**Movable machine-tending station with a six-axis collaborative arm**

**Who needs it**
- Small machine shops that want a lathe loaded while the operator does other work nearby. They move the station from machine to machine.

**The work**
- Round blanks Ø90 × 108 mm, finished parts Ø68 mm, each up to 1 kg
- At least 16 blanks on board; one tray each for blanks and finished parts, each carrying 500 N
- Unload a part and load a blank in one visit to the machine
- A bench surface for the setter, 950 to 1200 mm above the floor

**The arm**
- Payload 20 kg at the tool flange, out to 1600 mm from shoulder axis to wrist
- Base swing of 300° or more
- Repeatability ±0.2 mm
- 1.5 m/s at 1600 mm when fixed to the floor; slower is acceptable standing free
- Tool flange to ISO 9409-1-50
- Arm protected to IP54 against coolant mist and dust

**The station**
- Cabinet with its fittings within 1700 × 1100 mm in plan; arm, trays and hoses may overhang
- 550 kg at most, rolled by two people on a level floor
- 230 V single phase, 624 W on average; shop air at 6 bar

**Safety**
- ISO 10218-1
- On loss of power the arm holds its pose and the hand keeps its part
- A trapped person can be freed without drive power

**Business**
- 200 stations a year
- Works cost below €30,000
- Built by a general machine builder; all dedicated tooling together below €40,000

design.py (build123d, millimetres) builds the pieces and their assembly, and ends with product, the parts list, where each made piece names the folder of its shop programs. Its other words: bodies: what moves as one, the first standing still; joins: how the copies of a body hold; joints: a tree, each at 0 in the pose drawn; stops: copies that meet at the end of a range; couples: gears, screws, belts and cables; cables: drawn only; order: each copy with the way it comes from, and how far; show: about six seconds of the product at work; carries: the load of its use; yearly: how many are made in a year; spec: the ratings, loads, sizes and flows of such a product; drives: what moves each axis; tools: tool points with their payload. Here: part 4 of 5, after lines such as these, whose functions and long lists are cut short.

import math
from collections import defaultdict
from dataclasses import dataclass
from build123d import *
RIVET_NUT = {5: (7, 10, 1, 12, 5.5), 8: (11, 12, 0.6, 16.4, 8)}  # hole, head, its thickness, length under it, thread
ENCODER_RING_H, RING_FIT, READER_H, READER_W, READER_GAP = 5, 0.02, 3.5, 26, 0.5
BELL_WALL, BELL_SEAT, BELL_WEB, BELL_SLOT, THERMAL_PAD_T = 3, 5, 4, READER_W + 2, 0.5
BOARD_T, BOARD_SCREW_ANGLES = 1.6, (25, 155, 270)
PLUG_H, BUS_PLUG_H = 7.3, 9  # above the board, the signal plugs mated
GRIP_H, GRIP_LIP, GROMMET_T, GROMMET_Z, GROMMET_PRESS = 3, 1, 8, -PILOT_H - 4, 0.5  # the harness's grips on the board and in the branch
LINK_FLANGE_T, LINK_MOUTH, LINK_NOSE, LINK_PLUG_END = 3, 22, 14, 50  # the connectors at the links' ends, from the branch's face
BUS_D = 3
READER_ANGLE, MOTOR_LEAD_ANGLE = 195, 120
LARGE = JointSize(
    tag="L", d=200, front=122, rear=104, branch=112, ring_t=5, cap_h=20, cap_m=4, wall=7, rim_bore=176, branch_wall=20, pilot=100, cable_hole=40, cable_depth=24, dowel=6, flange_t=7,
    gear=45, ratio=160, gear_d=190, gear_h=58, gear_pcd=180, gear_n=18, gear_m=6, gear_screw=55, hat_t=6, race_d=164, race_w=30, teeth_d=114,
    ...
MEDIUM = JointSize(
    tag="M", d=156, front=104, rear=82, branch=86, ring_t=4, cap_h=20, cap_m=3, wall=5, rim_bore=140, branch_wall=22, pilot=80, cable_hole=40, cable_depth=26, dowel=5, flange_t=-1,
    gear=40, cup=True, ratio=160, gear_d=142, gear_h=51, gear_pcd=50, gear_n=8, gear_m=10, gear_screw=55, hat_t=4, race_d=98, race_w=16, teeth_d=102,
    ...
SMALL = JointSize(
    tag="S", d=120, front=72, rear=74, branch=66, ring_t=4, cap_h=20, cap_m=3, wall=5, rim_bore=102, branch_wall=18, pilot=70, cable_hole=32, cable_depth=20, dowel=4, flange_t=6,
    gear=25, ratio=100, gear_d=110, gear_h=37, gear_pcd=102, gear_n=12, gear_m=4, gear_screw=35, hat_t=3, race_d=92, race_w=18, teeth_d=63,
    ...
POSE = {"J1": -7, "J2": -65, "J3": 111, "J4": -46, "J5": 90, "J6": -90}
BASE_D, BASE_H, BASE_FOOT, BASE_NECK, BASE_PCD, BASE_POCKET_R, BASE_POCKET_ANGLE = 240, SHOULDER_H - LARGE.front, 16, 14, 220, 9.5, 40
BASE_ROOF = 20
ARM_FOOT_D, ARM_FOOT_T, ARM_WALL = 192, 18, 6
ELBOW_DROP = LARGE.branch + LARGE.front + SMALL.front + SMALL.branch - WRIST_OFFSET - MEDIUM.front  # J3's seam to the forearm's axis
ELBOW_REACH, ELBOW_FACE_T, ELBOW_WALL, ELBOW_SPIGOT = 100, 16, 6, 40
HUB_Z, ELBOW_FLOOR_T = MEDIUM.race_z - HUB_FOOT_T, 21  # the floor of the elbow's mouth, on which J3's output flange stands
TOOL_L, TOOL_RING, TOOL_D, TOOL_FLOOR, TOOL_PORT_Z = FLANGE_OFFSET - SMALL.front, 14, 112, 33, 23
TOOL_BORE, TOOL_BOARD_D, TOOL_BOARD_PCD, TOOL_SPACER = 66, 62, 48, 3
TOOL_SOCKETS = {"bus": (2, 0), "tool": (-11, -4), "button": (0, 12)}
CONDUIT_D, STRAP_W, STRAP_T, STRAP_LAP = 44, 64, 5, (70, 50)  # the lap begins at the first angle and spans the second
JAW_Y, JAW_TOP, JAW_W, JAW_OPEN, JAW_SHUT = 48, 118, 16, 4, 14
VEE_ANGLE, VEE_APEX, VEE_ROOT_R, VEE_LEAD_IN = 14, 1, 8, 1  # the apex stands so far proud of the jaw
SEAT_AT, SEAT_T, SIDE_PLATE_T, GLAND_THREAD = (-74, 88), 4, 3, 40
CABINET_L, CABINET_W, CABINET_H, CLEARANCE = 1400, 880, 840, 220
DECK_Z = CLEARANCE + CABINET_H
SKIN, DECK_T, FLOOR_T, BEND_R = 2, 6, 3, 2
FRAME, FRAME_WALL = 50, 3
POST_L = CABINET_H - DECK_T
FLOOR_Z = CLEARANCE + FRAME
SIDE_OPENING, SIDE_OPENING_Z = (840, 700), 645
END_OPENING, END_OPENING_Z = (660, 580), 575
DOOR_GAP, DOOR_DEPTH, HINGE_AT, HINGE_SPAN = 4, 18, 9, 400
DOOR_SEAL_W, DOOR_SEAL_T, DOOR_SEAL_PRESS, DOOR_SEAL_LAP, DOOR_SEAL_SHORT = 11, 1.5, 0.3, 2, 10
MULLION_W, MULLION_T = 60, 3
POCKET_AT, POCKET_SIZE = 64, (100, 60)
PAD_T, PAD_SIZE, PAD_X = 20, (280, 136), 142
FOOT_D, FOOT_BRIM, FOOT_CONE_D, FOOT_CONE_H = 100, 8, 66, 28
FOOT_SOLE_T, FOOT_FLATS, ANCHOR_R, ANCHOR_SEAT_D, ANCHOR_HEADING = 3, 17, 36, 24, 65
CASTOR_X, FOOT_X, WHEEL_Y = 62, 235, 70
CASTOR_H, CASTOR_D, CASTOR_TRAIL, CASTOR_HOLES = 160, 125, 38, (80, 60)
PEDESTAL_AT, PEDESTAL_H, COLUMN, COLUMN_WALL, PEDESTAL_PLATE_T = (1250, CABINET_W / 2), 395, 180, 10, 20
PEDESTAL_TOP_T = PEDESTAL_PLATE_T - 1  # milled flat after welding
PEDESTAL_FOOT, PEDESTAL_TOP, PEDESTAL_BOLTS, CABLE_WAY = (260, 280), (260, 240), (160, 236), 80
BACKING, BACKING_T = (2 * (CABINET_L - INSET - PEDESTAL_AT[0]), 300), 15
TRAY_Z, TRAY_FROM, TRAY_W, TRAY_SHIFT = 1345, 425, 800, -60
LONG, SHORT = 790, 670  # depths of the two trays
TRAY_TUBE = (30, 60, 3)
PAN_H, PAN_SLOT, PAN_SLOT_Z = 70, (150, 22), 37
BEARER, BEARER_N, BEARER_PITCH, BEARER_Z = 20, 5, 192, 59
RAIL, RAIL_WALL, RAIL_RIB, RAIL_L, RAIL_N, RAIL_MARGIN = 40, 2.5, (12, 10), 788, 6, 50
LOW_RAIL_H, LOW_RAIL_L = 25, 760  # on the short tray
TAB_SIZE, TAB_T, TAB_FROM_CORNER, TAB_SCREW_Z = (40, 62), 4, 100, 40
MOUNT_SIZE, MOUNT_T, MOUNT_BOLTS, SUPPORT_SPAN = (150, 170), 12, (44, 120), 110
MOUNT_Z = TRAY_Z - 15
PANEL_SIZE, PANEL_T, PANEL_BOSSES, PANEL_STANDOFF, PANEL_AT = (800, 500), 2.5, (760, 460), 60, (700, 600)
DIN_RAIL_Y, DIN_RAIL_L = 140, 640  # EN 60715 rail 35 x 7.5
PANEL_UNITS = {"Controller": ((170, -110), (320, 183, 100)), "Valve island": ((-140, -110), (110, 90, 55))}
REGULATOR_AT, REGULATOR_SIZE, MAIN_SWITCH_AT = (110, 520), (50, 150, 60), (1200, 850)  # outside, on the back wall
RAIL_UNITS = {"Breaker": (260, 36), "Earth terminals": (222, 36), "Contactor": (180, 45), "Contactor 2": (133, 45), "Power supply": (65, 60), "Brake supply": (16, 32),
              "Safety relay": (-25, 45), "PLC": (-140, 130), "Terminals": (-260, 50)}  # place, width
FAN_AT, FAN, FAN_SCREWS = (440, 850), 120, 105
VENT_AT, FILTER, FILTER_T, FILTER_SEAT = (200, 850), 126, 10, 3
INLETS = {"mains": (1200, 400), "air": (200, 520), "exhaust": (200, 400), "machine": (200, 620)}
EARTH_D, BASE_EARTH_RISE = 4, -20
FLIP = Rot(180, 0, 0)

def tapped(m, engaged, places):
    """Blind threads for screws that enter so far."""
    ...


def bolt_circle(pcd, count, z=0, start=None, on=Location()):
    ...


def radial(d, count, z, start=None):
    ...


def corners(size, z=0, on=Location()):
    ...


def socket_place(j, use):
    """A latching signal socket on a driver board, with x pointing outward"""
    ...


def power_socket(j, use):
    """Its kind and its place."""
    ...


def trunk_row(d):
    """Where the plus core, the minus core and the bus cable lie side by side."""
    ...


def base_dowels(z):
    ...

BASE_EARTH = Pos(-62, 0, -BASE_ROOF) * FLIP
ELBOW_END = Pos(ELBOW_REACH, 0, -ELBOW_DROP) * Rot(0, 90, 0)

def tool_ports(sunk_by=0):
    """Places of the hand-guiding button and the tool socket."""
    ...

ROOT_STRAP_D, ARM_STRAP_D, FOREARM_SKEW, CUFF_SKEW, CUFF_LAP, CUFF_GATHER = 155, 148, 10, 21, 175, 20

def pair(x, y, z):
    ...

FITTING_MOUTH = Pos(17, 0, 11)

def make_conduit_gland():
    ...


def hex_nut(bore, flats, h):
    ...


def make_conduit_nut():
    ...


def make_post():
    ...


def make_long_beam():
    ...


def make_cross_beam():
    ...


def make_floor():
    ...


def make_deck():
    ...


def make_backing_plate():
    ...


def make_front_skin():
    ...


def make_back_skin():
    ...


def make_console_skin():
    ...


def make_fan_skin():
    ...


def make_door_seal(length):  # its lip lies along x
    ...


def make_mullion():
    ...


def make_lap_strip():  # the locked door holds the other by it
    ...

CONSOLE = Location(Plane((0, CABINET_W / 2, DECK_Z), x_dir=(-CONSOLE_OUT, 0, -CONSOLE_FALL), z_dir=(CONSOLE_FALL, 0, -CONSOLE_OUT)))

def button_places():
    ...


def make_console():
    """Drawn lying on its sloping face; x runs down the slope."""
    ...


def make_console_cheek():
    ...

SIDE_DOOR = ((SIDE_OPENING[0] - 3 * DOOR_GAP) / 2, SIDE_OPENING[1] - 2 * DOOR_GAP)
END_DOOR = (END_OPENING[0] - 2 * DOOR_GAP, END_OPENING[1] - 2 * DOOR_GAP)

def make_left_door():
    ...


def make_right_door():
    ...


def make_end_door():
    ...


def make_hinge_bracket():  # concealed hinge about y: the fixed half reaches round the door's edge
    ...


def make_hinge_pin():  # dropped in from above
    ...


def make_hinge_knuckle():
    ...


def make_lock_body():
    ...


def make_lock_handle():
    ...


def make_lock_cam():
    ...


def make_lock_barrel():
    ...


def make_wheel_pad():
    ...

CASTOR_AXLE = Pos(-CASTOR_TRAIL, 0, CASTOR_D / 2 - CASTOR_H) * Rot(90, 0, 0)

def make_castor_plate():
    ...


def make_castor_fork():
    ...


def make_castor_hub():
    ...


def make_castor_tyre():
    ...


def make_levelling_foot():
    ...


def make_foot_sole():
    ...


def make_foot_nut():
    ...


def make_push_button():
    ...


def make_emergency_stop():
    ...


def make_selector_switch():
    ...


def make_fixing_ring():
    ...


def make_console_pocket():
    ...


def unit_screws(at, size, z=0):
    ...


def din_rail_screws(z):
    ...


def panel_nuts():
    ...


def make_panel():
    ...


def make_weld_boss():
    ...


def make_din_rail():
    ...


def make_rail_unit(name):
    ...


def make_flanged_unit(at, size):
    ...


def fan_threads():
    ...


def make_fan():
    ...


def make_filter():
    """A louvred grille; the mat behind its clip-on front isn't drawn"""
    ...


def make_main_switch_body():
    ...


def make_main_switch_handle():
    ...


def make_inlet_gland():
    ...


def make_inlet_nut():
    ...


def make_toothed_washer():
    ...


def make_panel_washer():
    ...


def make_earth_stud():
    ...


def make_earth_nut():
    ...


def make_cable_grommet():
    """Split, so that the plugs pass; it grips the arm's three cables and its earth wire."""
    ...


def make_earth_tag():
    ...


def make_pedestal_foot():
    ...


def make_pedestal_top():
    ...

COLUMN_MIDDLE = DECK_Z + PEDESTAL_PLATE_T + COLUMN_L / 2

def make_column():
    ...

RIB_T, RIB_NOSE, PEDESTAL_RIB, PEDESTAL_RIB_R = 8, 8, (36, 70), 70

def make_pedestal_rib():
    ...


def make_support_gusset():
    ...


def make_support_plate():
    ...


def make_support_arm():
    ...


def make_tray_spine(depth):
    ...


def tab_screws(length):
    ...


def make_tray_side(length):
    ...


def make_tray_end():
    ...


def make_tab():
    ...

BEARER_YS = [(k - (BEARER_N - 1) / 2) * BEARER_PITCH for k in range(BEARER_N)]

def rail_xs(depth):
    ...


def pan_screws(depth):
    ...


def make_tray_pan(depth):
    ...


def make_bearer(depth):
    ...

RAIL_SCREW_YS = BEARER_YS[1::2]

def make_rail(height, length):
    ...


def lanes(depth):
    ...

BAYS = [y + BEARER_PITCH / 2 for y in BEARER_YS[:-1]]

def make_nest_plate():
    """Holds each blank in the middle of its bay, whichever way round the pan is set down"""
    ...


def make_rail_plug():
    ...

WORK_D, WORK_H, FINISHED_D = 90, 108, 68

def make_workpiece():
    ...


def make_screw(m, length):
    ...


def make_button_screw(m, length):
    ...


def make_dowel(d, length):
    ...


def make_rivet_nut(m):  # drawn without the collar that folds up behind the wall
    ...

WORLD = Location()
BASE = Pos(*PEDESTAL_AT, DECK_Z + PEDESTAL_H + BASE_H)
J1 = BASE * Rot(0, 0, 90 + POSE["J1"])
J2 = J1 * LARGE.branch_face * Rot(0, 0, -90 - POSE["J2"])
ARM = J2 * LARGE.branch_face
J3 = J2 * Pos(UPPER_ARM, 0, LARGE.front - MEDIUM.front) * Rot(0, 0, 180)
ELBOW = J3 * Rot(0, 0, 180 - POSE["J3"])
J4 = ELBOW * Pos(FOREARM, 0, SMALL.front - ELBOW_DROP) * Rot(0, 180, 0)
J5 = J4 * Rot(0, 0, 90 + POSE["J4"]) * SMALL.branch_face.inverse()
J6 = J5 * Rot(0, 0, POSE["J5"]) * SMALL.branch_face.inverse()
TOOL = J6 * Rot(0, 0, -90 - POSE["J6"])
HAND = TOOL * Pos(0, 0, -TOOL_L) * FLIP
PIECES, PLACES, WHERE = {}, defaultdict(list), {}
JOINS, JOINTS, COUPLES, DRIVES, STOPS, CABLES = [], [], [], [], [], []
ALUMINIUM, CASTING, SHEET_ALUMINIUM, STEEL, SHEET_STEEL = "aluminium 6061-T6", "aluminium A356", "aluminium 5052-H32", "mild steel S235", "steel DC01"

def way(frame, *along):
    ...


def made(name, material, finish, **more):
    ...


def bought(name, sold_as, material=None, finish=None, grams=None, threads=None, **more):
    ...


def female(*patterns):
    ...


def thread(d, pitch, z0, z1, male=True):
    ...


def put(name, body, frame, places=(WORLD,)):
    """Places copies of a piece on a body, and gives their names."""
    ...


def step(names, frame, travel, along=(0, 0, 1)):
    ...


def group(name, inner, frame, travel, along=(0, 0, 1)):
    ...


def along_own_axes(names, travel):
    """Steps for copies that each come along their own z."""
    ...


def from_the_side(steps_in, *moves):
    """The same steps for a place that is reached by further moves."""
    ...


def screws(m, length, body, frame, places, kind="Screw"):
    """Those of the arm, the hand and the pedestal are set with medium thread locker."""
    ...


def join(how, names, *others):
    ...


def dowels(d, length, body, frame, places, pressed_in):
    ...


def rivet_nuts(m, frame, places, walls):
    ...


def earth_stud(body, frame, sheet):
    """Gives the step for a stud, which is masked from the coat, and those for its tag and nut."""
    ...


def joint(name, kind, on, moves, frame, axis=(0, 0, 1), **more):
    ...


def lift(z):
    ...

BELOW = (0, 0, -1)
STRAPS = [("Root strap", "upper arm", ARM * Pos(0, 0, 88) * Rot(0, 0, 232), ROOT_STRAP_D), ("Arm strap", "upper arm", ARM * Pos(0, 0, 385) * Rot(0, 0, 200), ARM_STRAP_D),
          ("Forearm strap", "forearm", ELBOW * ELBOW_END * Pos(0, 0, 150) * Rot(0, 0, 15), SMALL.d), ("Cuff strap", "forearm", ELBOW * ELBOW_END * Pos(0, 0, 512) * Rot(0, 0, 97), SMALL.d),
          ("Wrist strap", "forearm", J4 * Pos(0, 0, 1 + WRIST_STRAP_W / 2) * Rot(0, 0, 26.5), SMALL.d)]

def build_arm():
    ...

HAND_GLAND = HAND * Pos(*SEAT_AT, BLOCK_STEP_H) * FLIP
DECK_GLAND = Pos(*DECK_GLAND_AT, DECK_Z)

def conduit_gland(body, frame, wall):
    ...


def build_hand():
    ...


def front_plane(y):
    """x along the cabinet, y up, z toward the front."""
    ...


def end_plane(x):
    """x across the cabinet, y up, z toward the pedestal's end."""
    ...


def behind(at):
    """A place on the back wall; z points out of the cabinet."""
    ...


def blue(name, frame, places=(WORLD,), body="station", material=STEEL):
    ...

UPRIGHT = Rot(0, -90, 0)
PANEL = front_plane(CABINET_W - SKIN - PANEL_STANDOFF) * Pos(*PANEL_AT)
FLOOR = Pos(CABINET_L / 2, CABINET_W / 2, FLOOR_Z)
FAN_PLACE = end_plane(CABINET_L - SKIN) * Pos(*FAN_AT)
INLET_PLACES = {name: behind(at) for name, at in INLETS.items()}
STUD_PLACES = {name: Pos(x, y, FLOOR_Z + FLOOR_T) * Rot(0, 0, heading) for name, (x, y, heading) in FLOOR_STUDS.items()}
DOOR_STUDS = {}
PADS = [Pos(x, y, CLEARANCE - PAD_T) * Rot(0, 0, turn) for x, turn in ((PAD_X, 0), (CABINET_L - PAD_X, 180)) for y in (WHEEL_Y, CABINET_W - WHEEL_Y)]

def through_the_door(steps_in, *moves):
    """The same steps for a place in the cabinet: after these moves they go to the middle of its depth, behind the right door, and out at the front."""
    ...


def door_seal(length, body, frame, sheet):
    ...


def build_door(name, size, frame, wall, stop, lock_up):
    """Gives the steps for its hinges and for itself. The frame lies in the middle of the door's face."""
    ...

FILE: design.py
def build_cabinet():
    """All welds are MIG; the cabinet is powder coated as one before anything is screwed to it."""
    near, low, high = SKIN + FRAME / 2, CLEARANCE + FRAME / 2, DECK_Z - DECK_T - FRAME / 2
    xs, ys = (near, CABINET_L - near), (near, CABINET_W - near)
    posts = blue("Post", WORLD, [Pos(x, y, CLEARANCE + POST_L / 2) * UPRIGHT for x in xs for y in ys])
    beams = blue("Long beam", WORLD, [Pos(CABINET_L / 2, y, z) for z in (low, high) for y in ys])
    across = lambda x, z: Pos(x, CABINET_W / 2, z) * Rot(0, 0, 90)
    ends = blue("Cross beam", WORLD, [across(x, z) for z in (low, high) for x in xs])
    braces = blue("Cross beam", WORLD, [across(x, high) for x in (CABINET_L * 0.4, PEDESTAL_AT[0] - BACKING[0] / 2 - FRAME / 2)])
    for k in range(2):
        join("weld", beams[k::2], posts[k::2])
        join("weld", ends[k::2], posts[2 * k:2 * k + 2])
    join("weld", braces, beams[2:])
    floor, deck = blue("Floor", FLOOR), blue("Deck", Pos(0, 0, DECK_Z - DECK_T))
    backing, pads = blue("Backing plate", Pos(*PEDESTAL_AT, DECK_Z - DECK_T - BACKING_T)), blue("Wheel pad", WORLD, PADS)
    middle = (FLOOR_Z + FLOOR_T + high - FRAME / 2) / 2
    mullions = blue("Mullion", WORLD, [front_plane(DOOR_DEPTH + SKIN + MULLION_T) * Pos(CABINET_L / 2, middle), end_plane(DOOR_DEPTH) * Pos((CABINET_W - END_DOOR[0]) / 2 - 5, middle)])
    front, back, left, right = (blue(name, frame, material=SHEET_STEEL) for name, frame in (
        ("Front skin", front_plane(SKIN)), ("Back skin", front_plane(CABINET_W)), ("Console skin", end_plane(0)), ("Fan skin", end_plane(CABINET_L - SKIN))))
    console = blue("Console", CONSOLE, material=SHEET_STEEL)
    cheeks = blue("Console cheek", WORLD, [front_plane(y) * Pos(0, DECK_Z) for y in (SKIN, CABINET_W)], material=SHEET_STEEL)
    bosses = put(bought("Weld boss", f"tapped weld boss M6, 20 x {PANEL_STANDOFF}", STEEL, "steel", 145, female(tapped(6, 10, [WORLD]))), "station", PANEL, corners(PANEL_BOSSES))
    for pieces, others in ((floor, beams[:2] + ends[:2]), (deck, beams[2:] + ends[2:] + braces + backing), (backing, braces[1:] + ends[3:]), (pads[::2], beams[:1]), (pads[1::2], beams[1:2]), (mullions, floor), (mullions[:1], beams[2:3]),
                           (mullions[1:], ends[2:3]), (front, beams[::2]), (back, beams[1::2] + bosses), (left, ends[::2] + console), (right, ends[1::2]), (cheeks, console),
                           (cheeks[:1], front), (cheeks[1:], back)):
        join("weld", pieces, others)
    studs, earths = zip(*[earth_stud("station", place, floor) for place in STUD_PLACES.values()])
    hinges, doors = defaultdict(list), []
    for name, size, origin, x_dir, z_dir, wall, stop, lock_up in (
            ("Left door", SIDE_DOOR, ((CABINET_L - SIDE_DOOR[0] - DOOR_GAP) / 2, 0, SIDE_OPENING_Z), (1, 0, 0), (0, 1, 0), front, mullions[:1], 0),
            ("Right door", SIDE_DOOR, ((CABINET_L + SIDE_DOOR[0] + DOOR_GAP) / 2, 0, SIDE_OPENING_Z), (-1, 0, 0), (0, 1, 0), front, ["Lap strip-1"], 1),
            ("End door", END_DOOR, (0, CABINET_W / 2, END_OPENING_Z), (0, -1, 0), (1, 0, 0), left, mullions[1:], -1)):
        on_wall, hanging = build_door(name, size, Location(Plane(origin, x_dir=x_dir, z_dir=z_dir)), wall, stop, lock_up)
        hinges[wall[0]] += on_wall
        doors += hanging
    order = [{"put": beams[:1]}, step(posts[::2], WORLD, 100), step(ends[:2], WORLD, 100, BELOW), step(posts[1::2], WORLD, 100), step(beams[1:2], WORLD, 100, BELOW),
             step(pads, WORLD, 30, BELOW), step(floor, WORLD, CABINET_H), *studs, step(beams[2:], WORLD, 100), step(ends[2:], WORLD, 100), step(braces, WORLD, 100),
             step(mullions[:1], WORLD, 60, (0, -1, 0)), step(mullions[1:], WORLD, 60, (-1, 0, 0)), step(backing, WORLD, 40), step(deck, WORLD, 40),
             *group("back wall", [{"put": back}, step(bosses, PANEL, 20)], WORLD, 100, (0, 1, 0)), step(right, WORLD, 40, (1, 0, 0)),
             *group("console wall", [{"put": left}, *hinges[left[0]]], WORLD, 60, (-1, 0, 0)), *group("front wall", [{"put": front}, *hinges[front[0]]], WORLD, 60, (0, -1, 0)),
             step(console, WORLD, 40, (-1, 0, 0)), step(cheeks[:1], WORLD, 20, (0, -1, 0)), step(cheeks[1:], WORLD, 20, (0, 1, 0))]

    castor = f"red machine castor {CASTOR_D}, swivelling, mounting height {CASTOR_H}, plate 100 x 85, 200 kg"  # lifted off the floor by the feet
    leveller = f"bolt-down levelling foot M20 x 210, base {FOOT_D} with anti-slip sole, 1500 kg"
    for number, (pad, heading) in enumerate(zip(PADS, (82, 90, 180, 180)), 1):
        top = pad * Pos(CASTOR_X - PAD_X, 0, 0)
        fork, swivel, wheel = top * Rot(0, 0, heading), f"castor {number} swivel", f"castor {number} wheel"
        parts = (put(bought("Castor plate", castor, STEEL, "zinc steel", 304), "station", top) + put(bought("Castor fork", castor, STEEL, "zinc steel", 430), swivel, fork)
                 + put(bought("Castor hub", castor, "PA6", "grey plastic", 180), wheel, fork * CASTOR_AXLE) + put(bought("Castor tyre", castor, "polyurethane", "#7a1620 plastic", 180), wheel, fork * CASTOR_AXLE))
        joint(swivel, "hinge", "station", swivel, top * Pos(0, 0, -14))
        joint(wheel, "hinge", swivel, wheel, fork * CASTOR_AXLE)
        stem = Pos((pad * Pos(FOOT_X - PAD_X, 0, 0)).position) * Rot(0, 0, ANCHOR_HEADING)
        foot = (put(bought("Levelling foot", leveller, STEEL, "chrome", 1150, thread(20, 2.5, FOOT_CONE_H + 22, CLEARANCE + 20)), "station", stem, lift(PAD_T - CLEARANCE))
                + put(bought("Foot sole", leveller, "rubber NBR", "black rubber", 26), "station", stem, lift(PAD_T - CLEARANCE)))
        nut = put(bought("Foot nut", "ISO4032 M20"), "station", stem, lift(-18))
        order += [step(parts, WORLD, 30, BELOW), *from_the_side(screws(8, 16, "station", top, [p * FLIP for p in corners(CASTOR_HOLES, -4)][::2]), way(top, 0, -110, 0), (0, 0, -CASTOR_H)),
                  *from_the_side(screws(8, 16, "station", top, [p * FLIP for p in corners(CASTOR_HOLES, -4)][1::2]), way(top, 0, 110, 0), (0, 0, -CASTOR_H)),
                  *group(f"foot {number}", [{"put": foot}, step(nut, WORLD, 70)], WORLD, 50, BELOW)]

    operators = {"Selector switch": ("selector switch 22 mm, 24 V", "black plastic"), "Emergency stop": ("mushroom emergency stop for a 22 mm hole, twist release, 2 NC, 24 V", "#b5202c plastic"),
                 **{f"{colour} button": (f"industrial push button 22 mm, momentary, {colour.lower()}, 24 V", finish)
                    for colour, finish in (("White", "#d8dadc plastic"), ("Green", "#9fb5aa plastic"), ("Red", "#b5202c plastic"))}}
    row = ("Selector switch", "Emergency stop", "White button", "Green button", "Green button", "Red button", "White button", "Selector switch")
    heads = [put(bought(name, operators[name][0], "PA6", operators[name][1], 20, thread(22, 1.5, 0, -12)), "station", CONSOLE * place)[0] for name, place in zip(row, button_places())]
    nuts = put(bought("Fixing ring", "ring nut M22", "PA6", "grey plastic", 3, thread(22, 1.5, -SKIN, -10, False)), "station", CONSOLE, button_places())
    pocket = put(bought("Console pocket", "recessed pocket 116 x 70, self-adhesive rim", "ABS", "black plastic", 30), "station", CONSOLE * Pos(POCKET_AT, 0, 0))
    join("glue", pocket, console)
    order.append(step(heads + pocket, CONSOLE, 30, BELOW))
    for nut in nuts:
        order += through_the_door([step([nut], CONSOLE, 45)], (0, 0, -25), (150, 0, 0))
    for opening, frame, wall, sides in ((SIDE_OPENING, front_plane(SKIN) * Pos(CABINET_L / 2, SIDE_OPENING_Z) * FLIP, front, (0, 180)),
                                        (END_OPENING, end_plane(SKIN) * Pos(CABINET_W / 2, END_OPENING_Z), left, (0, 90, 180))):
        for side in sides:  # behind the skin, they wipe the doors' flanges
            length, reach = (END_DOOR[1] - DOOR_SEAL_SHORT, opening[0]) if side == 90 else opening
            order.append(door_seal(length, "station", frame * Rot(0, 0, side) * Pos(0, reach / 2 - DOOR_GAP - DOOR_SEAL_PRESS), wall))
    return order + build_switchgear() + through_the_door(sum(earths, [])) + doors

def build_switchgear():
    face = PANEL * Pos(0, 0, PANEL_T + RIVET_NUT[5][2])
    sold_as = {"Controller": ("robot controller 230 V, with 48 V drive supply of 3 kW (6.5 kW for 3 s) fused 63 A, braking resistor, safety inputs and keyed arm socket", 7500),
               "Valve island": ("valve island 24 V, two bistable 5/2 and two centre-vented 5/3 solenoid valves of 1 W, ducted exhaust", 700), "Breaker": ("circuit breaker, 2 poles, 230 V 20 A", 240),
               "Contactor": ("safety contactor 25 A with mirror contact, coil 24 V", 380), "Power supply": ("power supply 230 V to 24 V 120 W, fused, short-circuit proof", 600),
               "Brake supply": ("power supply 230 V to 48 V 120 W, fused, short-circuit proof", 450),
               "Safety relay": ("safety relay, two channels, monitored reset, with instant and delayed contacts, 24 V", 300),
               "PLC": ("PLC 24 V, 16 inputs, 16 outputs", 450), "Terminals": ("terminal strip, 10 ways", 120), "Earth terminals": ("earth terminal block, 6 ways, bonded to its rail", 110)}
    inner = [{"put": put(made("Panel", "galvanised steel DX51D", "zinc steel"), "station", PANEL)}, *rivet_nuts(5, PANEL, panel_nuts(), ["Panel-1"] * len(panel_nuts()))]
    rail = put(bought("DIN rail", f"top-hat rail 35 x 7.5 x {DIN_RAIL_L}", STEEL, "zinc steel", 210), "station", face * Pos(0, DIN_RAIL_Y))
    inner += [step(rail, face, 20), *screws(5, 16, "station", face, din_rail_screws(1))]
    for name, unit in PANEL_UNITS.items():
        inner += [step(put(bought(name, sold_as[name][0], "aluminium", "grey paint", sold_as[name][1]), "station", face), face, 20), *screws(5, 16, "station", face, unit_screws(*unit, 2))]
    on_rail = [(name.removesuffix(" 2"), x) for name, (x, _) in RAIL_UNITS.items()]
    units = [put(bought(name, sold_as[name][0], "PC-ABS V0", "light grey plastic", sold_as[name][1]), "station", face * Pos(x, DIN_RAIL_Y))[0] for name, x in on_rail]
    join("snap", units, rail)
    fan = put(bought("Fan", "fan 120 x 25, 24 V 3 W, threaded inserts", "PBT-GF30", "black plastic", 160, female(fan_threads())), "station", FAN_PLACE)
    washers = put(bought("Panel washer", "ISO7089 M6"), "station", PANEL, corners(PANEL_BOSSES, PANEL_T))
    grommet = put(bought("Cable grommet", f"split strain relief grommet for a hole of {CABLE_WAY}", "rubber EPDM", "black rubber", 110), "station", Pos(*PEDESTAL_AT, DECK_Z - DECK_T - BACKING_T))
    join("press", grommet, ["Backing plate-1"])  # its ribs aren't drawn
    gland, nut = conduit_gland("station", DECK_GLAND, DECK_T)
    order = [{"group": "panel", "steps": inner + [step(units, face, 20)]}, {"put": ["@panel"], "path": [[0, -200, 0], [-CABINET_L, 0, 0]]}, step(washers, PANEL, 20),
             *screws(6, 12, "station", PANEL, corners(PANEL_BOSSES, PANEL_T + 1.6)),
             *through_the_door([step(fan, FAN_PLACE, 80, BELOW)]), gland, *through_the_door([nut], (0, 0, -80)), *through_the_door([step(grommet, WORLD, 100, BELOW)])]
    for place in (FAN_PLACE * Pos(0, 0, SKIN), behind(VENT_AT)):  # the fan blows inward, so that no dust is drawn in at the doors
        grille = put(bought("Filter", f"louvred filter grille with mat for a fan of {FAN}", "ABS", "black plastic", 60), "station", place)
        order += [step(grille, place, 20), *screws(4, 12, "station", place, corners((FAN_SCREWS, FAN_SCREWS), FILTER_SEAT))]
    for nut in put(bought("Filter nut", "ISO4032 M4"), "station", behind(VENT_AT) * FLIP, corners((FAN_SCREWS, FAN_SCREWS), SKIN)):
        order += through_the_door(along_own_axes([nut], 300))
    isolator, place = "padlockable main switch for a 22 mm hole, 2 poles, 230 V 25 A", behind(MAIN_SWITCH_AT)
    handle = put(bought("Main switch handle", isolator + ", handle", "PA6", "#b5202c plastic", 60, thread(22, 1.5, 0, -12)), "station", place)
    switch = put(bought("Main switch", isolator, "PA6 V0", "grey plastic", 130, thread(22, 1.5, 0, -12, False)), "station", place, lift(-SKIN))
    order += [step(handle, place, 50), *through_the_door([step(switch, place, 300, BELOW)])]
    place = behind(REGULATOR_AT)
    seat = place * Pos(0, 0, RIVET_NUT[5][2])
    regulator = put(bought("Filter regulator", "air filter regulator G1/4, 10 bar, with non-return valve at its inlet and, downstream of that, lockable shut-off and venting valve", "aluminium", "grey paint", 400), "station", seat)
    order += [*rivet_nuts(5, place, unit_screws((0, 0), REGULATOR_SIZE), ["Back skin-1"] * 4), step(regulator, seat, 20), *screws(5, 16, "station", seat, unit_screws((0, 0), REGULATOR_SIZE, 2))]
    for place in INLET_PLACES.values():
        gland = put(bought("Inlet gland", "cable gland M20 with strain relief", "PA6", "black plastic", 10, thread(20, 1.5, 0, -10)), "station", place)
        nut = put(bought("Inlet nut", "gland lock nut M20", "PA6", "black plastic", 2, thread(20, 1.5, 0, 5, False)), "station", place * Pos(0, 0, -SKIN) * FLIP)
        order += along_own_axes(gland, 15) + through_the_door(along_own_axes(nut, 300))
    return order


def build_pedestal():
    at = Pos(*PEDESTAL_AT, DECK_Z)
    foot, column = blue("Pedestal foot", at), blue("Column", Pos(*PEDESTAL_AT, COLUMN_MIDDLE) * UPRIGHT)
    top = blue("Pedestal top", at, lift(PEDESTAL_H - PEDESTAL_TOP_T))
    ribs = blue("Pedestal rib", at, [side * Pos(0, y + RIB_T / 2) * Rot(90, 0, 0) for side in bolt_circle(COLUMN, 2, PEDESTAL_PLATE_T, 0) for y in (-50, 50)])
    join("weld", column, foot, top, ribs)
    join("weld", foot, ribs)
    bolts = corners(PEDESTAL_BOLTS, PEDESTAL_PLATE_T)
    return [*group("pedestal", [{"put": foot}, step(column, at, 30), step(ribs, at, 400), step(top, at, 30)], at, 50),
            *from_the_side(screws(12, 40, "station", at, bolts[::2]), (0, -80, 0)), *from_the_side(screws(12, 40, "station", at, bolts[1::2]), (0, 0, 30), (0, 80, 0)),
            *dowels(8, 20, "station", at, base_dowels(PEDESTAL_H), top)]


def props(name, sold_as, material, finish, grams, frame, places, on):
    things = put(bought(name, sold_as, material, finish, grams, prop=True), "station", frame, places)
    join("rests", things, on)
    return step(things, WORLD, 110)


def build_tray(tag, depth, heading):
    """x points away from the pedestal."""
    root = Pos(*PEDESTAL_AT, TRAY_Z) * Rot(0, 0, heading)
    middle = root * Pos(TRAY_FROM + depth / 2, TRAY_SHIFT, 0)
    w, h, _ = TRAY_TUBE
    start = COLUMN / 2 + MOUNT_T
    mount = root * end_plane(COLUMN / 2) * Pos(0, MOUNT_Z - TRAY_Z)
    end_places, side_places = ([Rot(0, 0, turn) * Pos(0, (w - reach) / 2, h / 2) for turn in turns] for reach, turns in ((depth, (-90, 90)), (TRAY_W, (0, 180))))
    support, arms = blue("Support plate", mount), blue("Support arm", root, pair((start + TRAY_FROM) / 2, SUPPORT_SPAN / 2, h / 2))
    gussets = blue("Support gusset", root, [p * Pos(0, -RIB_T / 2) * Rot(-90, 0, 0) for p in pair(start, SUPPORT_SPAN / 2, 0)])
    ends, sides = blue("Tray end", middle, end_places), blue(f"Tray side {tag}", middle, side_places)
    spines = blue(f"Tray spine {tag}", root, pair(TRAY_FROM + depth / 2, SUPPORT_SPAN / 2, h / 2))
    join("weld", arms + gussets, support)
    join("weld", arms, ends[:1])
    join("weld", sides + spines, ends)
    JOINS.extend([a, b, "weld"] for a, b in zip(gussets, arms))
    out = (1, 0, 0)
    order = [*group(f"{tag} tray frame", [{"put": support}, step(arms, root, 30, out), step(gussets, root, 30, BELOW), step(ends[:1], root, 30, out), step(spines, root, 80),
                                          step(sides, root, 80), step(ends[1:], root, 60, out)], root, 40, out)]
    for k, rise in enumerate((-40, 160)):
        order += from_the_side(screws(10, 25, "station", mount, corners(MOUNT_BOLTS, MOUNT_T)[k::2]), way(root, 200, 0, 0), (0, 0, rise), way(root, depth + TRAY_FROM, 0, 0))
    tab_places = [side * p for places, length in ((end_places, TRAY_W), (side_places, depth)) for side in places for p in tab_screws(length)]
    order += rivet_nuts(8, middle, tab_places, [wall for wall in ends + sides for _ in range(2)])
    tab_places = [p * Pos(0, 0, RIVET_NUT[8][2]) for p in tab_places]
    order += [*along_own_axes(blue("Tab", middle, tab_places), 10), *screws(8, 20, "station", middle, [p * Pos(0, 0, TAB_T) for p in tab_places], "Button screw")]

    floor = middle * Pos(0, 0, h)
    pan = blue(f"Tray pan {tag}", floor, material=SHEET_STEEL)
    join("rests", pan, ends, sides)
    bearers = put(made(f"Bearer {tag}", ALUMINIUM, "aluminium"), "station", floor, [Pos(0, y, BEARER_Z) for y in BEARER_YS])
    name, height = ("Rail", RAIL) if depth == LONG else ("Low rail", LOW_RAIL_H)
    rail_places = [Pos(x, 0, BEARER_Z + (BEARER + height) / 2) * Rot(0, 0, 90) for x in rail_xs(depth)]
    rails, plugs, nests = put(made(name, "aluminium 6063-T6", "aluminium"), "station", floor, rail_places), [], []
    if depth == LONG:
        plugs = put(bought("Rail plug", "profile end cap 40 x 40", "LDPE", "#a9aaa6 plastic", 7), "station", floor, [rail * end for rail in rail_places for end in radial(RAIL_L, 2, 0, 0)])
        nests = put(made("Nest plate", "ABS", "black plastic"), "station", floor, lift(SKIN))
        join("glue", nests, pan)
    JOINS.extend([plug, rails[k // 2], "press"] for k, plug in enumerate(plugs))  # they hold by ribs, which aren't drawn
    grid = [{"put": bearers[1:2]}, step(rails, floor, 20), step(bearers[3:4], floor, 20, BELOW), *along_own_axes(plugs, 20),
            *screws(5, 30, "station", floor, [Pos(x, y, BEARER_Z - BEARER / 2) * FLIP for x in rail_xs(depth) for y in RAIL_SCREW_YS])]
    order += [{"group": f"{tag} rails", "steps": grid},
              *group(f"{tag} tray", [{"put": pan}, *along_own_axes(nests, PAN_H + 10), step(bearers[::2], floor, 40), step([f"@{tag} rails"], floor, 40), *screws(8, 16, "station", floor, pan_screws(depth), "Button screw")], floor, 40)]

    if depth == LONG:
        return order + [props("Workpiece", "cast pipe tee, blank", "aluminium", "grey steel", 700, floor, [Pos(x, y, SKIN) * Rot(0, 0, 90) for x in lanes(depth)[1:] for y in BAYS], pan)]
    return order + [props("Finished part", "turned sleeve, workpiece", "aluminium", "aluminium", 780, floor, [Pos(lanes(depth)[1], BAYS[1], SKIN)], pan)]


def lay_out_deck():
    top, deck = Pos(0, 0, DECK_Z), ["Deck-1"]
    return [props("Sample tee", "cast pipe tee, sample", "aluminium", "grey steel", 900, top, [Pos(152, 365) * Rot(0, 0, 195)], deck),
            props("Carton", "carton of spares", "card", "#dcdcd6 paint", 300, top, [Pos(130, 575)], deck),
            props("Spare valve", "spare part on the carton", "PA6", "black plastic", 150, top, [Pos(150, 540, 80)], ["Carton-1"]),
            props("Spare jaw", "chuck jaw blank", "aluminium", "aluminium", 290, top, [Pos(368, 150)], deck),
            props("Setting gauge", "setting fixture", "aluminium", "aluminium", 360, top, [Pos(572, 95)], deck),
            props("Jaw stack", "stack of soft jaw blanks", "aluminium", "aluminium", 1150, top, [Pos(x, y) for x, y in ((722, 90), (788, 92), (862, 104), (972, 116), (850, 225), (915, 228), (985, 235))], deck),
            props("Vee fixture", "workholding fixture", STEEL, "blackened steel", 2600, top, [Pos(340, 650), Pos(1040, 680)], deck),
            props("Coupling block", "spare coupling block", "aluminium", "grey steel", 500, top, [Pos(880, 550)], deck),
            props("Parallel", "packing block", STEEL, "grey steel", 450, top, [Pos(PEDESTAL_AT[0], PEDESTAL_AT[1] - COLUMN / 2 - 28, PEDESTAL_PLATE_T)], ["Pedestal foot-1"])]


ORDER = [*build_cabinet(), *build_pedestal(), *build_tray("long", LONG, 180), *build_tray("short", SHORT, -90), *build_arm(), *build_hand(), *lay_out_deck()]


# ---------------------------------------------------------------- cables and hoses
BEND = 3.1  # least bend radius, in diameters
TRUNK = (("plus", "red rubber"), ("minus", "black rubber"), ("bus", "#5b3f8c rubber"))
TUBE_SWING, LINK_COIL_R, LINK_COILS = 120, 45, {"upper arm": 3.5, "forearm": 3}  # the trunk's slack: degrees in a joint's tube; radius and turns in a link
SERVICE_LOOP = ((28, 34, 114), (103, 125, 158), (171, 211, 137), (230, 292, 90), (288, 373, 39), (350, 462, 19), (407, 541, 69),
                (428, 573, 171), (402, 540, 272), (346, 464, 332), (229, 295, 418))  # from the deck's gland
WRIST_LOOP = ((-38, 60, 197), (-109, 90, 200), (-169, 126, 169), (-207, 150, 105), (-217, 148, 28), (-189, 128, -42))  # behind J5
CASES = [(LARGE, J1, "shoulder"), (LARGE, J2, "upper arm"), (MEDIUM, J3, "upper arm"), (SMALL, J4, "forearm"), (SMALL, J5, "wrist 1"), (SMALL, J6, "wrist 2")]


def via(body, frame, *points):
    return [(body, (frame * Pos(*p)).position) for p in points]


def lay(d, finish, through):
    CABLES.append({"d": d, "finish": finish, "through": [[body, [round(v, 2) for v in at], [round(v, 4) for v in heading.normalized()]] for body, at, heading in through]})


def wire(d, finish, run):
    """Straight between the corners of its run, and bent round each."""
    through = [(*run[0], run[1][1] - run[0][1])]
    for (_, before), (body, corner), (_, after) in zip(run, run[1:], run[2:]):
        a, b = (corner - before).normalized(), (after - corner).normalized()
        leg = BEND * d * math.tan(math.radians(a.get_angle(b)) / 2)
        for at, heading in ((corner - a * leg, a), (corner + b * leg, b)):
            if min((at - through[-1][1]).length, (at - run[-1][1]).length) > 1:
                through.append((body, at, heading))
    lay(d, finish, through + [(*run[-1], run[-1][1] - run[-2][1])])


def hose(d, finish, run):
    """In a free curve through its run; the second and the last but one point only aim its ends."""
    inner = run[:1] + run[2:-2] + run[-1:]
    middle = [(body, at, (at - before).normalized() + (after - at).normalized()) for (_, before), (body, at), (_, after) in zip(inner, inner[1:], inner[2:])]
    lay(d, finish, [(*run[0], run[1][1] - run[0][1]), *middle, (*run[-1], run[-1][1] - run[-2][1])])


def to_socket(case, rising, use, d, pole=0):
    """From where a lead rises past a joint's board, under the cap and down into its keyed signal plug, which isn't drawn"""
    j, frame, body = case
    at, plug = (frame.inverse() * Pos(rising)).position, BUS_PLUG_H if "bus" in use else PLUG_H
    top = j.headroom - d / 2 - 0.5 if use == "tube bus" else plug + BEND * d  # the tube's bus cable crosses over a core
    return via(body, frame, (at.X, at.Y, j.board_z + BOARD_T + top)) + via(body, frame * socket_place(j, use), (0, pole, top), (0, pole, plug))


def to_plug(case, rising, use, pole):
    """From where a core rises, level over the board and into the side of its plug."""
    j, frame, body = case
    (kind, place), at = power_socket(j, use), (frame.inverse() * Pos(rising)).position
    end = (place * Pos(kind.xs[pole], 0, kind.core_z)).position
    corner = {"link": [(end.X, at.Y, end.Z)], "wrist": [end + Vector(0, 2 * kind.depth)]}.get(use, [])
    return via(body, frame, (at.X, at.Y, end.Z), *corner, end)


def wound(body, frame, row, span, angles, swell, swing=0, count=8):
    """A run that winds about the frame's z, and swells and swings out toward its middle."""
    run = []
    for t in (k / count for k in range(count + 1)):
        z, angle = (start + t * (end - start) for start, end in (span, angles))
        run += via(body, frame * Rot(0, 0, angle + swing * math.sin(math.pi * t)), (row + swell * math.sin(math.pi * t), 0, z))
    return run


def wire_joint(case):
    j, frame, body = case
    d, poles = j.phase_d, power_socket(j, "motor")[0].xs
    for pole, (finish, y, z, lane) in enumerate((("black rubber", 0, 0.6, 0), ("brown rubber", -0.52, -0.3, -1.2), ("grey rubber", 0.52, -0.3, 1.2))):  # the phases leave the motor in a triangle
        run = via(body, frame * Rot(0, 0, MOTOR_LEAD_ANGLE) * Pos(0, y * d, j.lead_z + z * d), (j.stator_d / 2 - 2, 0), (j.lead_r + lane * d, 0))
        run += via(body, frame, (poles[pole], j.lead_r, j.lead_z + (8 - 3 * pole) * d))  # the dog-leg lets the plug be lifted
        wire(d, finish, run + to_plug(case, run[-1][1], "motor", pole))
    for use, d, finish, r, y, z in (
            *[("brake", 1.6, "blue rubber", j.casing_d / 2, side, j.bell_z - 5) for side in (-1, 1)],
            ("motor encoder", 2, "grey rubber", j.reader_r + 4, -5, j.web_z - READER_H / 2),
            ("output encoder", 2, "grey rubber", j.reader_r + 4, 5, j.web_z + BELL_WEB + READER_H / 2)):
        run = via(body, frame * Rot(0, 0, READER_ANGLE), (r, y, z), (j.lead_r, y, z))
        wire(d, finish, run + to_socket(case, run[-1][1], use, d, y if use == "brake" else 0))


def wire_trunk():
    """Two fine-stranded power cores and the bus cable run from board to board. Each harness is threaded ready-made, with its plugs on.
    In a joint's tube they lie loose and slack between two grips, and take the twist there; in each link tube a loose coil lets the sleeve be drawn out to unplug them."""
    one, two, three, four, five, six = CASES
    for k, (kind, finish) in enumerate(TRUNK):
        heavy, light = (BUS_D, BUS_D) if kind == "bus" else (LARGE.lead_d, SMALL.lead_d)

        def to_board(case, run, side):
            if kind == "bus":
                return run + to_socket(case, run[-1][1], f"{side} bus", BUS_D)
            return run + to_plug(case, run[-1][1], "wrist" if case is three and side == "tube" else side, k)

        def branch(case):
            j, frame, body = case
            y, grip = trunk_row(j.lead_d)[k], j.branch + GROMMET_Z
            return to_board(case, via(body, frame, (grip, y, j.front), (grip - GROMMET_T - 1.3 * BEND * j.lead_d, y, j.front), (j.lead_r, y, j.bell_z)), "link")

        def tube(case, entry):
            j, frame, body = case
            side, row, at = (1, -1, 0)[k], trunk_row(j.tube_lead_d)[k], (frame.inverse() * Pos(entry[1])).position
            angles, swell = (270 + math.degrees(math.atan2(side * at.X, -side * at.Y)), 180), side * ((j.tube_bore - j.tube_lead_d) / 2 - 1) - row
            return to_board(case, wound(body, frame, row, (0, j.output_ring_z), angles, swell, TUBE_SWING, 8 if side else 1), "tube")

        def link(body, frame, entry, start, case):
            j, at = case[0], (frame.inverse() * Pos(entry[1])).position
            plug = via(body, case[1], (j.branch + LINK_PLUG_END - GROMMET_T, trunk_row(j.lead_d)[k], j.front))
            end = (frame.inverse() * Pos(plug[0][1])).position
            return wound(body, frame, at.Y, (start, end.Z - 3 * GROMMET_T), (90, 90 + 360 * LINK_COILS[body]), LINK_COIL_R + at.Y, count=24) + plug

        y = trunk_row(LARGE.lead_d)[k]
        rise = via("station", Pos(*PEDESTAL_AT), (0, y, SIDE_OPENING_Z + 2 * y)) + wound("station", BASE, y, (-BASE_H - PEDESTAL_H, -BASE_ROOF), (90, 270 + POSE["J1"]), 0)
        wire(heavy, finish, unit_port("Controller", (1, 0), 2 * y, 60) + rise + tube(one, rise[-1]))
        for host, guest, d in ((one, two, heavy), (five, four, light), (six, five, light)):
            run = branch(host)
            wire(d, finish, run[::-1] + tube(guest, run[0]))
        wire(heavy, finish, branch(two)[::-1] + link("upper arm", ARM, branch(two)[0], ARM_FOOT_T, three))
        wire(heavy, finish, branch(three))
        y = trunk_row(SMALL.lead_d)[k]
        bend = via("forearm", ELBOW, (0, y, HUB_Z - ELBOW_FLOOR_T - 10), (ELBOW_REACH / 2, y, -ELBOW_DROP))
        wire(light, finish, tube(three, bend[0])[::-1] + bend + link("forearm", ELBOW * ELBOW_END, bend[1], 0, four))
        wire(light, finish, branch(four))
    top = TOOL_SPACER + BOARD_T - TOOL_FLOOR
    run = via("tool", TOOL * Pos(TOOL_SOCKETS["bus"]), (0, 0, top + BUS_PLUG_H), (0, 0, 0)) + via("wrist 2", J6, (0, 0, SMALL.output_ring_z))
    wire(BUS_D, TRUNK[2][1], run + to_socket(six, run[-1][1], "tube bus", BUS_D))  # only 24 V and CAN go on to the tool board
    for port, use in zip(tool_ports(3), ("button", "tool")):
        for y, finish in ((-1, "red rubber"), (1, "black rubber")):
            beside = TOOL * Pos(way(port, 0, y, 0))
            wire(1.6, finish, via("tool", beside * port, (0, 0, -16), (0, 0, -22)) + via("tool", beside, (*TOOL_SOCKETS[use], top + 1)))


def unit_port(name, side, along, lead, high=30):
    """A terminal on one side of a unit on the panel, and a corner so far in front of it; terminals, plugs and air fittings aren't drawn"""
    (x, y), size = PANEL_UNITS.get(name) or ((RAIL_UNITS[name][0], DIN_RAIL_Y), (RAIL_UNITS[name][1], 90))
    at = Vector(x + side[0] * size[0] / 2 + abs(side[1]) * along, y + side[1] * size[1] / 2 + abs(side[0]) * along, high)
    return via("station", PANEL, at, at + Vector(*side) * lead)


def wire_cabinet():
    top, bottom = (0, 1), (0, -1)

    def inlet(name):
        return via("station", INLET_PLACES[name], (0, 0, 40), (0, 0, 0), (0, 0, -SKIN - PANEL_STANDOFF - 30))

    def tag(body, frame, lead=70):
        return via(body, frame, (17.5, 0, 2), (lead, 0, 2))

    def stud(body, frame):
        return tag(body, frame * Pos(0, 0, 1))

    earth, mains, low = "#9bb020 rubber", ("brown rubber", "light blue rubber"), ("blue rubber", "white rubber")
    switch = behind(MAIN_SWITCH_AT) * Pos(0, 0, -30) * FLIP
    split = via("station", switch, (0, -160, 0))
    wire(10, "black rubber", inlet("mains") + split)
    for x, finish in zip((9, -9), mains):
        wire(3.6, finish, split + via("station", switch, (x, -70, 0), (x, -30, 0)))
        wire(3.6, finish, via("station", switch, (x, 30, 0), (x, 70 + x, 0), (-60 - x, 70 + x, 60), (-60 - x, -210, 60)) + unit_port("Breaker", bottom, x, 65 - x / 2)[::-1])
    wire(3.6, earth, split + via("station", PANEL, (430, 60, 30)) + unit_port("Earth terminals", bottom, 12, 75)[::-1])
    for start, end in ((("Earth terminals", bottom, 0, 45, 50), via("station", PANEL, (520, 50, 110)) + stud("station", STUD_PLACES["cabinet"])[::-1]),
                       (("Earth terminals", bottom, -12, 40), unit_port("Controller", top, 40, 40)[::-1]),
                       (("Earth terminals", top, -12, 60), unit_port("Power supply", top, -15, 60)[::-1]),
                       (("Earth terminals", top, 0, 68), unit_port("Brake supply", top, -8, 68)[::-1]),
                       (("Earth terminals", top, 12, 75), via("station", Pos(*PEDESTAL_AT), (BASE_EARTH_RISE, 0, DECK_Z - 200)) + tag("station", BASE * BASE_EARTH, BASE_EARTH_RISE - BASE_EARTH.position.X)[::-1])):
        wire(EARTH_D, earth, unit_port(*start) + end)
    for body, place in DOOR_STUDS.items():  # a loop with slack for the door's swing
        hose(EARTH_D, earth, stud("station", STUD_PLACES[body]) + via("station", STUD_PLACES[body], (130, 0, 60)) + stud(body, place)[::-1])
    for d, cores, start, end in (
            (3.6, mains, ("Breaker", top, -10, 30), ("Contactor", top, 10, 30)), (3.6, mains, ("Breaker", top, 10, 45), ("Power supply", top, 0, 45)),
            (3.6, mains, ("Contactor", bottom, 10, 25), ("Contactor 2", bottom, 14, 25)), (3.6, mains, ("Contactor 2", bottom, -10, 40), ("Controller", top, 20, 40)),
            (2.4, low, ("Safety relay", top, 12, 26), ("Contactor 2", top, -10, 26)), (2, ["yellow rubber"], ("Safety relay", top, 16, 32), ("Contactor", top, -4, 32)),
            (2, ["yellow rubber"], ("Contactor", top, -18, 12), ("Contactor 2", top, 12, 12)), (2, ["yellow rubber"], ("Contactor 2", top, -18, 12), ("Safety relay", top, 20, 12)),
            (2.4, low, ("Safety relay", bottom, -16, 90), ("Valve island", top, 30, 30)), (3.6, mains, ("Power supply", top, -24, 45), ("Brake supply", top, 8, 45)),
            (2.4, low, ("Power supply", bottom, 15, 40), ("Controller", top, -75, 40)),
            (2.4, low, ("Power supply", bottom, -15, 60), ("Terminals", bottom, -15, 60)), (2.4, low, ("Terminals", bottom, 15, 20), ("PLC", bottom, -50, 20)),
            (2.4, low, ("Terminals", bottom, 0, 50), ("Safety relay", bottom, -6, 50)), (2.4, low, ("Safety relay", top, 6, 20), ("Contactor", top, -10, 20)),
            (5, ["yellow rubber"], ("Safety relay", bottom, 6, 30), ("Controller", top, -110, 30)), (5, ["grey rubber"], ("PLC", bottom, 50, 70), ("Controller", top, -140, 25)),
            (5, ["grey rubber"], ("PLC", bottom, 0, 40), ("Valve island", top, 0, 40))):
        for high, finish in zip((30, 40), cores):
            wire(d, finish, unit_port(*start, high) + unit_port(*end, high)[::-1])
    for finish, start, end, high in (  # the gate rail, the brake rail and their return
            ("violet rubber", ("Brake supply", bottom, -12, 15), ("Safety relay", bottom, 20, 15), 20), ("violet rubber", ("Safety relay", bottom, 11, 105), ("Controller", top, -125, 20), 20),
            ("orange rubber", ("Brake supply", bottom, 6, 32), ("Contactor", bottom, 0, 32), 20), ("orange rubber", ("Contactor", bottom, -14, 15), ("Contactor 2", bottom, 4, 15), 20),
            ("orange rubber", ("Contactor 2", bottom, -18, 40), ("Controller", top, -55, 40), 48), ("white rubber", ("Brake supply", bottom, 0, 50), ("Controller", top, -90, 30), 20)):
        wire(2, finish, unit_port(*start, high) + unit_port(*end, high)[::-1])
    release = {-2: unit_port("Brake supply", top, 0, 110, 48), 2: unit_port("Contactor 2", top, 0, 115, 48)}
    fork = unit_port("PLC", bottom, -25, 75, 45)
    wire(8, "grey rubber", inlet("machine") + fork[::-1])
    wire(3.6, "yellow rubber", unit_port("PLC", bottom, -25, 20, 45)[1:] + unit_port("Safety relay", bottom, 16, 20, 45)[::-1])
    for y, finish in ((0, "red rubber"), (4, "black rubber")):
        wire(2, finish, unit_port("Terminals", top, -y, 125 + y) + via("station", PANEL, (560, DIN_RAIL_Y + 170 + y, 30)) + via("station", FAN_PLACE, (42, 44 + y, -80), (42, 44 + y, -25)))
    for k, place in enumerate(button_places()):
        for y in (-6, -2, 2, 6) if k in (1, 6) else (-2, 2):
            tab = via("station", CONSOLE * place, (0, y, -40), (0, y, -65))
            terminal = unit_port("Safety relay", top, y / 2 + 4 - 10 * k, 100) if k in (1, 2) else unit_port("PLC", top, 20 - 10 * k + y, 100)
            terminal, finish = (release[y], "orange rubber") if k == 6 and y in release else (terminal, "yellow rubber" if k == 1 else "blue rubber")
            wire(2, finish, tab + via("station", Pos(tab[1][1]), (120, 0, 0)) + terminal[::-1])
    outlet = via("station", behind(REGULATOR_AT), (REGULATOR_SIZE[0] / 2, 0, 50), (INLETS["air"][0] - REGULATOR_AT[0], 0, 50))
    wire(8, "blue plastic", outlet + inlet("air")[1:] + unit_port("Valve island", (-1, 0), 20, 60)[::-1])
    wire(8, "blue plastic", inlet("exhaust") + unit_port("Valve island", (-1, 0), -20, 60)[::-1])
    for d, finish, y, start in ((16, "white plastic", -5, via("station", PANEL * Pos(PANEL_UNITS["Valve island"][0]), (0, 0, 58), (0, 0, 180))), (5, "grey rubber", 9, unit_port("PLC", top, 50, 80))):
        wire(d, finish, start + via("station", DECK_GLAND, (0, y, -190), (0, y, 8)))


def dress_pack():
    """The conduit that takes eight air tubes and the jaw switches' cable along the arm, and their ends at the hand.
    It bends at about three diameters or more, swivels in its glands, slides in its straps, and draws on a service loop behind the pedestal.
    1950 lie between deck and shoulder, 560 round the elbow and 870 round the wrist; with all axes at their worst ends of travel these spans ask 1300, 750 and 1260"""
    def strapped(k, skew=0):
        _, body, frame, d = STRAPS[k]
        return wound(body, frame, (d + CONDUIT_D) / 2 + 1, (-STRAP_W / 2, STRAP_W / 2), (-skew, skew), 0, count=1)

    forearm = ELBOW * ELBOW_END
    hose(CONDUIT_D, "#cfd1cc plastic", via("station", DECK_GLAND, (0, 0, 8), (0, 0, 32), *SERVICE_LOOP) + via("shoulder", J1, (254, -144, 101), (182, -110, 179))
         + via("upper arm", ARM, (-74, -103, 0), (-68, -87, 88), (-70, -70, 200)) + strapped(1) + via("upper arm", ARM, (-107, -54, 492), (-143, -65, 562))
         + via("forearm", forearm, (4, -167, -73), (63, -80, -20), (82, -34, 41)) + strapped(2, FOREARM_SKEW) + via("forearm", forearm, (71, 60, 257), (67, 80, 333), (53, 87, 410))
         + via("forearm", forearm, (38, 83, 447), (20, 81, 482), (-5, 82, 513), (-33, 76, 538), (-64, 65, 556), (-100, 54, 564), (-138, 47, 563))
         + via("wrist 1", J5, *WRIST_LOOP) + via("wrist 2", J6, (-22, -134, 170), (-47, -89, 113)) + via("tool", HAND_GLAND, (9, 10, 107), (0, 0, 32), (0, 0, 8)))
    for k in range(8):
        mouth, leaving = WHERE[f"Air elbow-{k + 1}"] * FITTING_MOUTH, HAND_GLAND * Rot(0, 0, 45 * k) * Pos(9, 0, 0)
        x, _, z = (HAND.inverse() * mouth).position
        sweep = [(x - 20, 80, z + 28)] if k < 2 else [(x - 25, 76, z - 26)] if k in (4, 5) else [((x + SEAT_AT[0]) / 2, 80, z - 14)]
        if k == 2:
            sweep = [(-76, 86, 60), (-64, 88, 108), (-31, 86, 151), (17, 82, 189), (52, 74, 204), (64, 58, 193), (50, 46, 168), (15, 44, 138), (-36, 44, 112)]
        hose(4, "black plastic" if k == 2 else "white plastic", via("tool", leaving, (0, 0, 8), (0, 0, 0), (0, 0, -16)) + via("tool", HAND, *sweep) + via("tool", mouth, (6, 0, 0), (0, 0, 0), (-9, 0, 0)))
    for k in range(4):
        wire(2, "black rubber", via("tool", WHERE[f"Jaw switch-{k + 1}"], (0, 0, 0), (0, 0, 30)) + via("tool", HAND_GLAND * Rot(0, 0, 90 * k), (2, 0, -30), (2, 0, 8)))
    hose(12, "#b9bcb8 plastic", via("station", Pos(0, 0, DECK_Z), (608, 573, 6), (620, 585, 6), (722, 646, 8), (800, 615, 30), (815, 580, 40), (815, 570, 40)))  # spare hose on the deck


for joint_case in CASES:
    wire_joint(joint_case)
wire_trunk()
wire_cabinet()
dress_pack()


def arm_at(*angles):
    return dict(zip(POSE, angles))


OVER_BLANK, AT_BLANK = arm_at(7.7, -8, 10.8, -2.8, -0.7, 0), arm_at(7.72, 2.8, 14.25, -17.05, -0.72, 0)

OVER_PARTS, AT_PARTS = arm_at(118, -22.7, 27.7, -5, -21, 180), arm_at(118, -6.4, 33, -26.6, -21, 180)
ON_BLANK, ON_PART = (round(d / 2 / math.cos(math.radians(VEE_ANGLE)) + VEE_APEX - JAW_Y, 2) for d in (WORK_D, FINISHED_D))  # where the jaws grip


def copies(name, piece):
    return [place * piece for place in PLACES[name]]


if __name__ == "__main__":
    assembly = Compound(children=[
        *copies("Post", make_post()),  # Post
        *copies("Long beam", make_long_beam()),  # Long beam
        *copies("Cross beam", make_cross_beam()),  # Cross beam
        *copies("Floor", make_floor()),  # Floor
        *copies("Deck", make_deck()),  # Deck
        *copies("Backing plate", make_backing_plate()),  # Backing plate
        *copies("Wheel pad", make_wheel_pad()),  # Wheel pad
        *copies("Mullion", make_mullion()),  # Mullion
        *copies("Front skin", make_front_skin()),  # Front skin
        *copies("Back skin", make_back_skin()),  # Back skin
        *copies("Console skin", make_console_skin()),  # Console skin
        *copies("Fan skin", make_fan_skin()),  # Fan skin
        *copies("Console", make_console()),  # Console
        *copies("Console cheek", make_console_cheek()),  # Console cheek
        *copies("Weld boss", make_weld_boss()),  # Weld boss
        *copies("Earth stud", make_earth_stud()),  # Earth stud
        *copies("Earth tag", make_earth_tag()),  # Earth tag
        *copies("Toothed washer", make_toothed_washer()),  # Toothed washer
        *copies("Earth nut", make_earth_nut()),  # Earth nut
        *copies("Left door", make_left_door()),  # Left door
        *copies("Hinge bracket", make_hinge_bracket()),  # Hinge bracket
        *copies("Hinge knuckle", make_hinge_knuckle()),  # Hinge knuckle
        *copies("Hinge pin", make_hinge_pin()),  # Hinge pin
        *copies("Lap strip", make_lap_strip()),  # Lap strip
        *copies("Door seal 682", make_door_seal(SIDE_DOOR[1] - DOOR_SEAL_SHORT)),  # Door seal 682
        *copies("Right door", make_right_door()),  # Right door
        *copies("Lock body", make_lock_body()),  # Lock body
        *copies("Lock barrel", make_lock_barrel()),  # Lock barrel
        *copies("Lock handle", make_lock_handle()),  # Lock handle
        *copies("Lock cam", make_lock_cam()),  # Lock cam
        *copies("Screw M4x6", make_screw(4, 6)),  # Screw M4x6
        *copies("Screw M5x12", make_screw(5, 12)),  # Screw M5x12
        *copies("End door", make_end_door()),  # End door
        *copies("Door seal 562", make_door_seal(END_DOOR[1] - DOOR_SEAL_SHORT)),  # Door seal 562
        *copies("Castor plate", make_castor_plate()),  # Castor plate
        *copies("Castor fork", make_castor_fork()),  # Castor fork
        *copies("Castor hub", make_castor_hub()),  # Castor hub
        *copies("Castor tyre", make_castor_tyre()),  # Castor tyre
        *copies("Levelling foot", make_levelling_foot()),  # Levelling foot
        *copies("Foot sole", make_foot_sole()),  # Foot sole
        *copies("Foot nut", make_foot_nut()),  # Foot nut
        *copies("Screw M8x16", make_screw(8, 16)),  # Screw M8x16
        *copies("Selector switch", make_selector_switch()),  # Selector switch
        *copies("Emergency stop", make_emergency_stop()),  # Emergency stop
        *copies("White button", make_push_button()),  # White button
        *copies("Green button", make_push_button()),  # Green button
        *copies("Red button", make_push_button()),  # Red button
        *copies("Fixing ring", make_fixing_ring()),  # Fixing ring
        *copies("Console pocket", make_console_pocket()),  # Console pocket
        *copies("Door seal 840", make_door_seal(SIDE_OPENING[0])),  # Door seal 840
        *copies("Door seal 660", make_door_seal(END_OPENING[0])),  # Door seal 660
        *copies("Panel", make_panel()),  # Panel
        *copies("Rivet nut M5", make_rivet_nut(5)),  # Rivet nut M5
        *copies("DIN rail", make_din_rail()),  # DIN rail
        *copies("Screw M5x16", make_screw(5, 16)),  # Screw M5x16
        *copies("Controller", make_flanged_unit(*PANEL_UNITS["Controller"])),  # Controller
        *copies("Valve island", make_flanged_unit(*PANEL_UNITS["Valve island"])),  # Valve island
        *copies("Breaker", make_rail_unit("Breaker")),  # Breaker
        *copies("Earth terminals", make_rail_unit("Earth terminals")),  # Earth terminals
        *copies("Contactor", make_rail_unit("Contactor")),  # Contactor
        *copies("Power supply", make_rail_unit("Power supply")),  # Power supply
        *copies("Brake supply", make_rail_unit("Brake supply")),  # Brake supply
        *copies("Safety relay", make_rail_unit("Safety relay")),  # Safety relay
        *copies("PLC", make_rail_unit("PLC")),  # PLC
        *copies("Terminals", make_rail_unit("Terminals")),  # Terminals
        *copies("Fan", make_fan()),  # Fan
        *copies("Panel washer", make_panel_washer()),  # Panel washer
        *copies("Cable grommet", make_cable_grommet()),  # Cable grommet
        *copies("Conduit gland", make_conduit_gland()),  # Conduit gland
        *copies("Conduit nut", make_conduit_nut()),  # Conduit nut
        *copies("Screw M6x12", make_screw(6, 12)),  # Screw M6x12
        *copies("Filter", make_filter()),  # Filter
        *copies("Screw M4x12", make_screw(4, 12)),  # Screw M4x12
        *copies("Filter nut", hex_nut(4, 7, 3.2)),  # Filter nut
        *copies("Main switch handle", make_main_switch_handle()),  # Main switch handle
        *copies("Main switch", make_main_switch_body()),  # Main switch
        *copies("Filter regulator", make_flanged_unit((0, 0), REGULATOR_SIZE)),  # Filter regulator
        *copies("Inlet gland", make_inlet_gland()),  # Inlet gland
        *copies("Inlet nut", make_inlet_nut()),  # Inlet nut
        *copies("Pedestal foot", make_pedestal_foot()),  # Pedestal foot
        *copies("Column", make_column()),  # Column
        *copies("Pedestal top", make_pedestal_top()),  # Pedestal top
        *copies("Pedestal rib", make_pedestal_rib()),  # Pedestal rib
        *copies("Screw M12x40", make_screw(12, 40)),  # Screw M12x40
        *copies("Dowel 8x20", make_dowel(8, 20)),  # Dowel 8x20
        *copies("Support plate", make_support_plate()),  # Support plate
        *copies("Support arm", make_support_arm()),  # Support arm
        *copies("Support gusset", make_support_gusset()),  # Support gusset
        *copies("Tray end", make_tray_end()),  # Tray end
        *copies("Tray side long", make_tray_side(LONG)),  # Tray side long
        *copies("Tray spine long", make_tray_spine(LONG)),  # Tray spine long
        *copies("Screw M10x25", make_screw(10, 25)),  # Screw M10x25
        *copies("Rivet nut M8", make_rivet_nut(8)),  # Rivet nut M8
        *copies("Tab", make_tab()),  # Tab
        *copies("Button screw M8x20", make_button_screw(8, 20)),  # Button screw M8x20
        *copies("Tray pan long", make_tray_pan(LONG)),  # Tray pan long
        *copies("Bearer long", make_bearer(LONG)),  # Bearer long
        *copies("Rail", make_rail(RAIL, RAIL_L)),  # Rail
        *copies("Rail plug", make_rail_plug()),  # Rail plug
        *copies("Nest plate", make_nest_plate()),  # Nest plate
        *copies("Screw M5x30", make_screw(5, 30)),  # Screw M5x30
        *copies("Button screw M8x16", make_button_screw(8, 16)),  # Button screw M8x16
        *copies("Workpiece", make_workpiece()),  # Workpiece
        *copies("Tray side short", make_tray_side(SHORT)),  # Tray side short
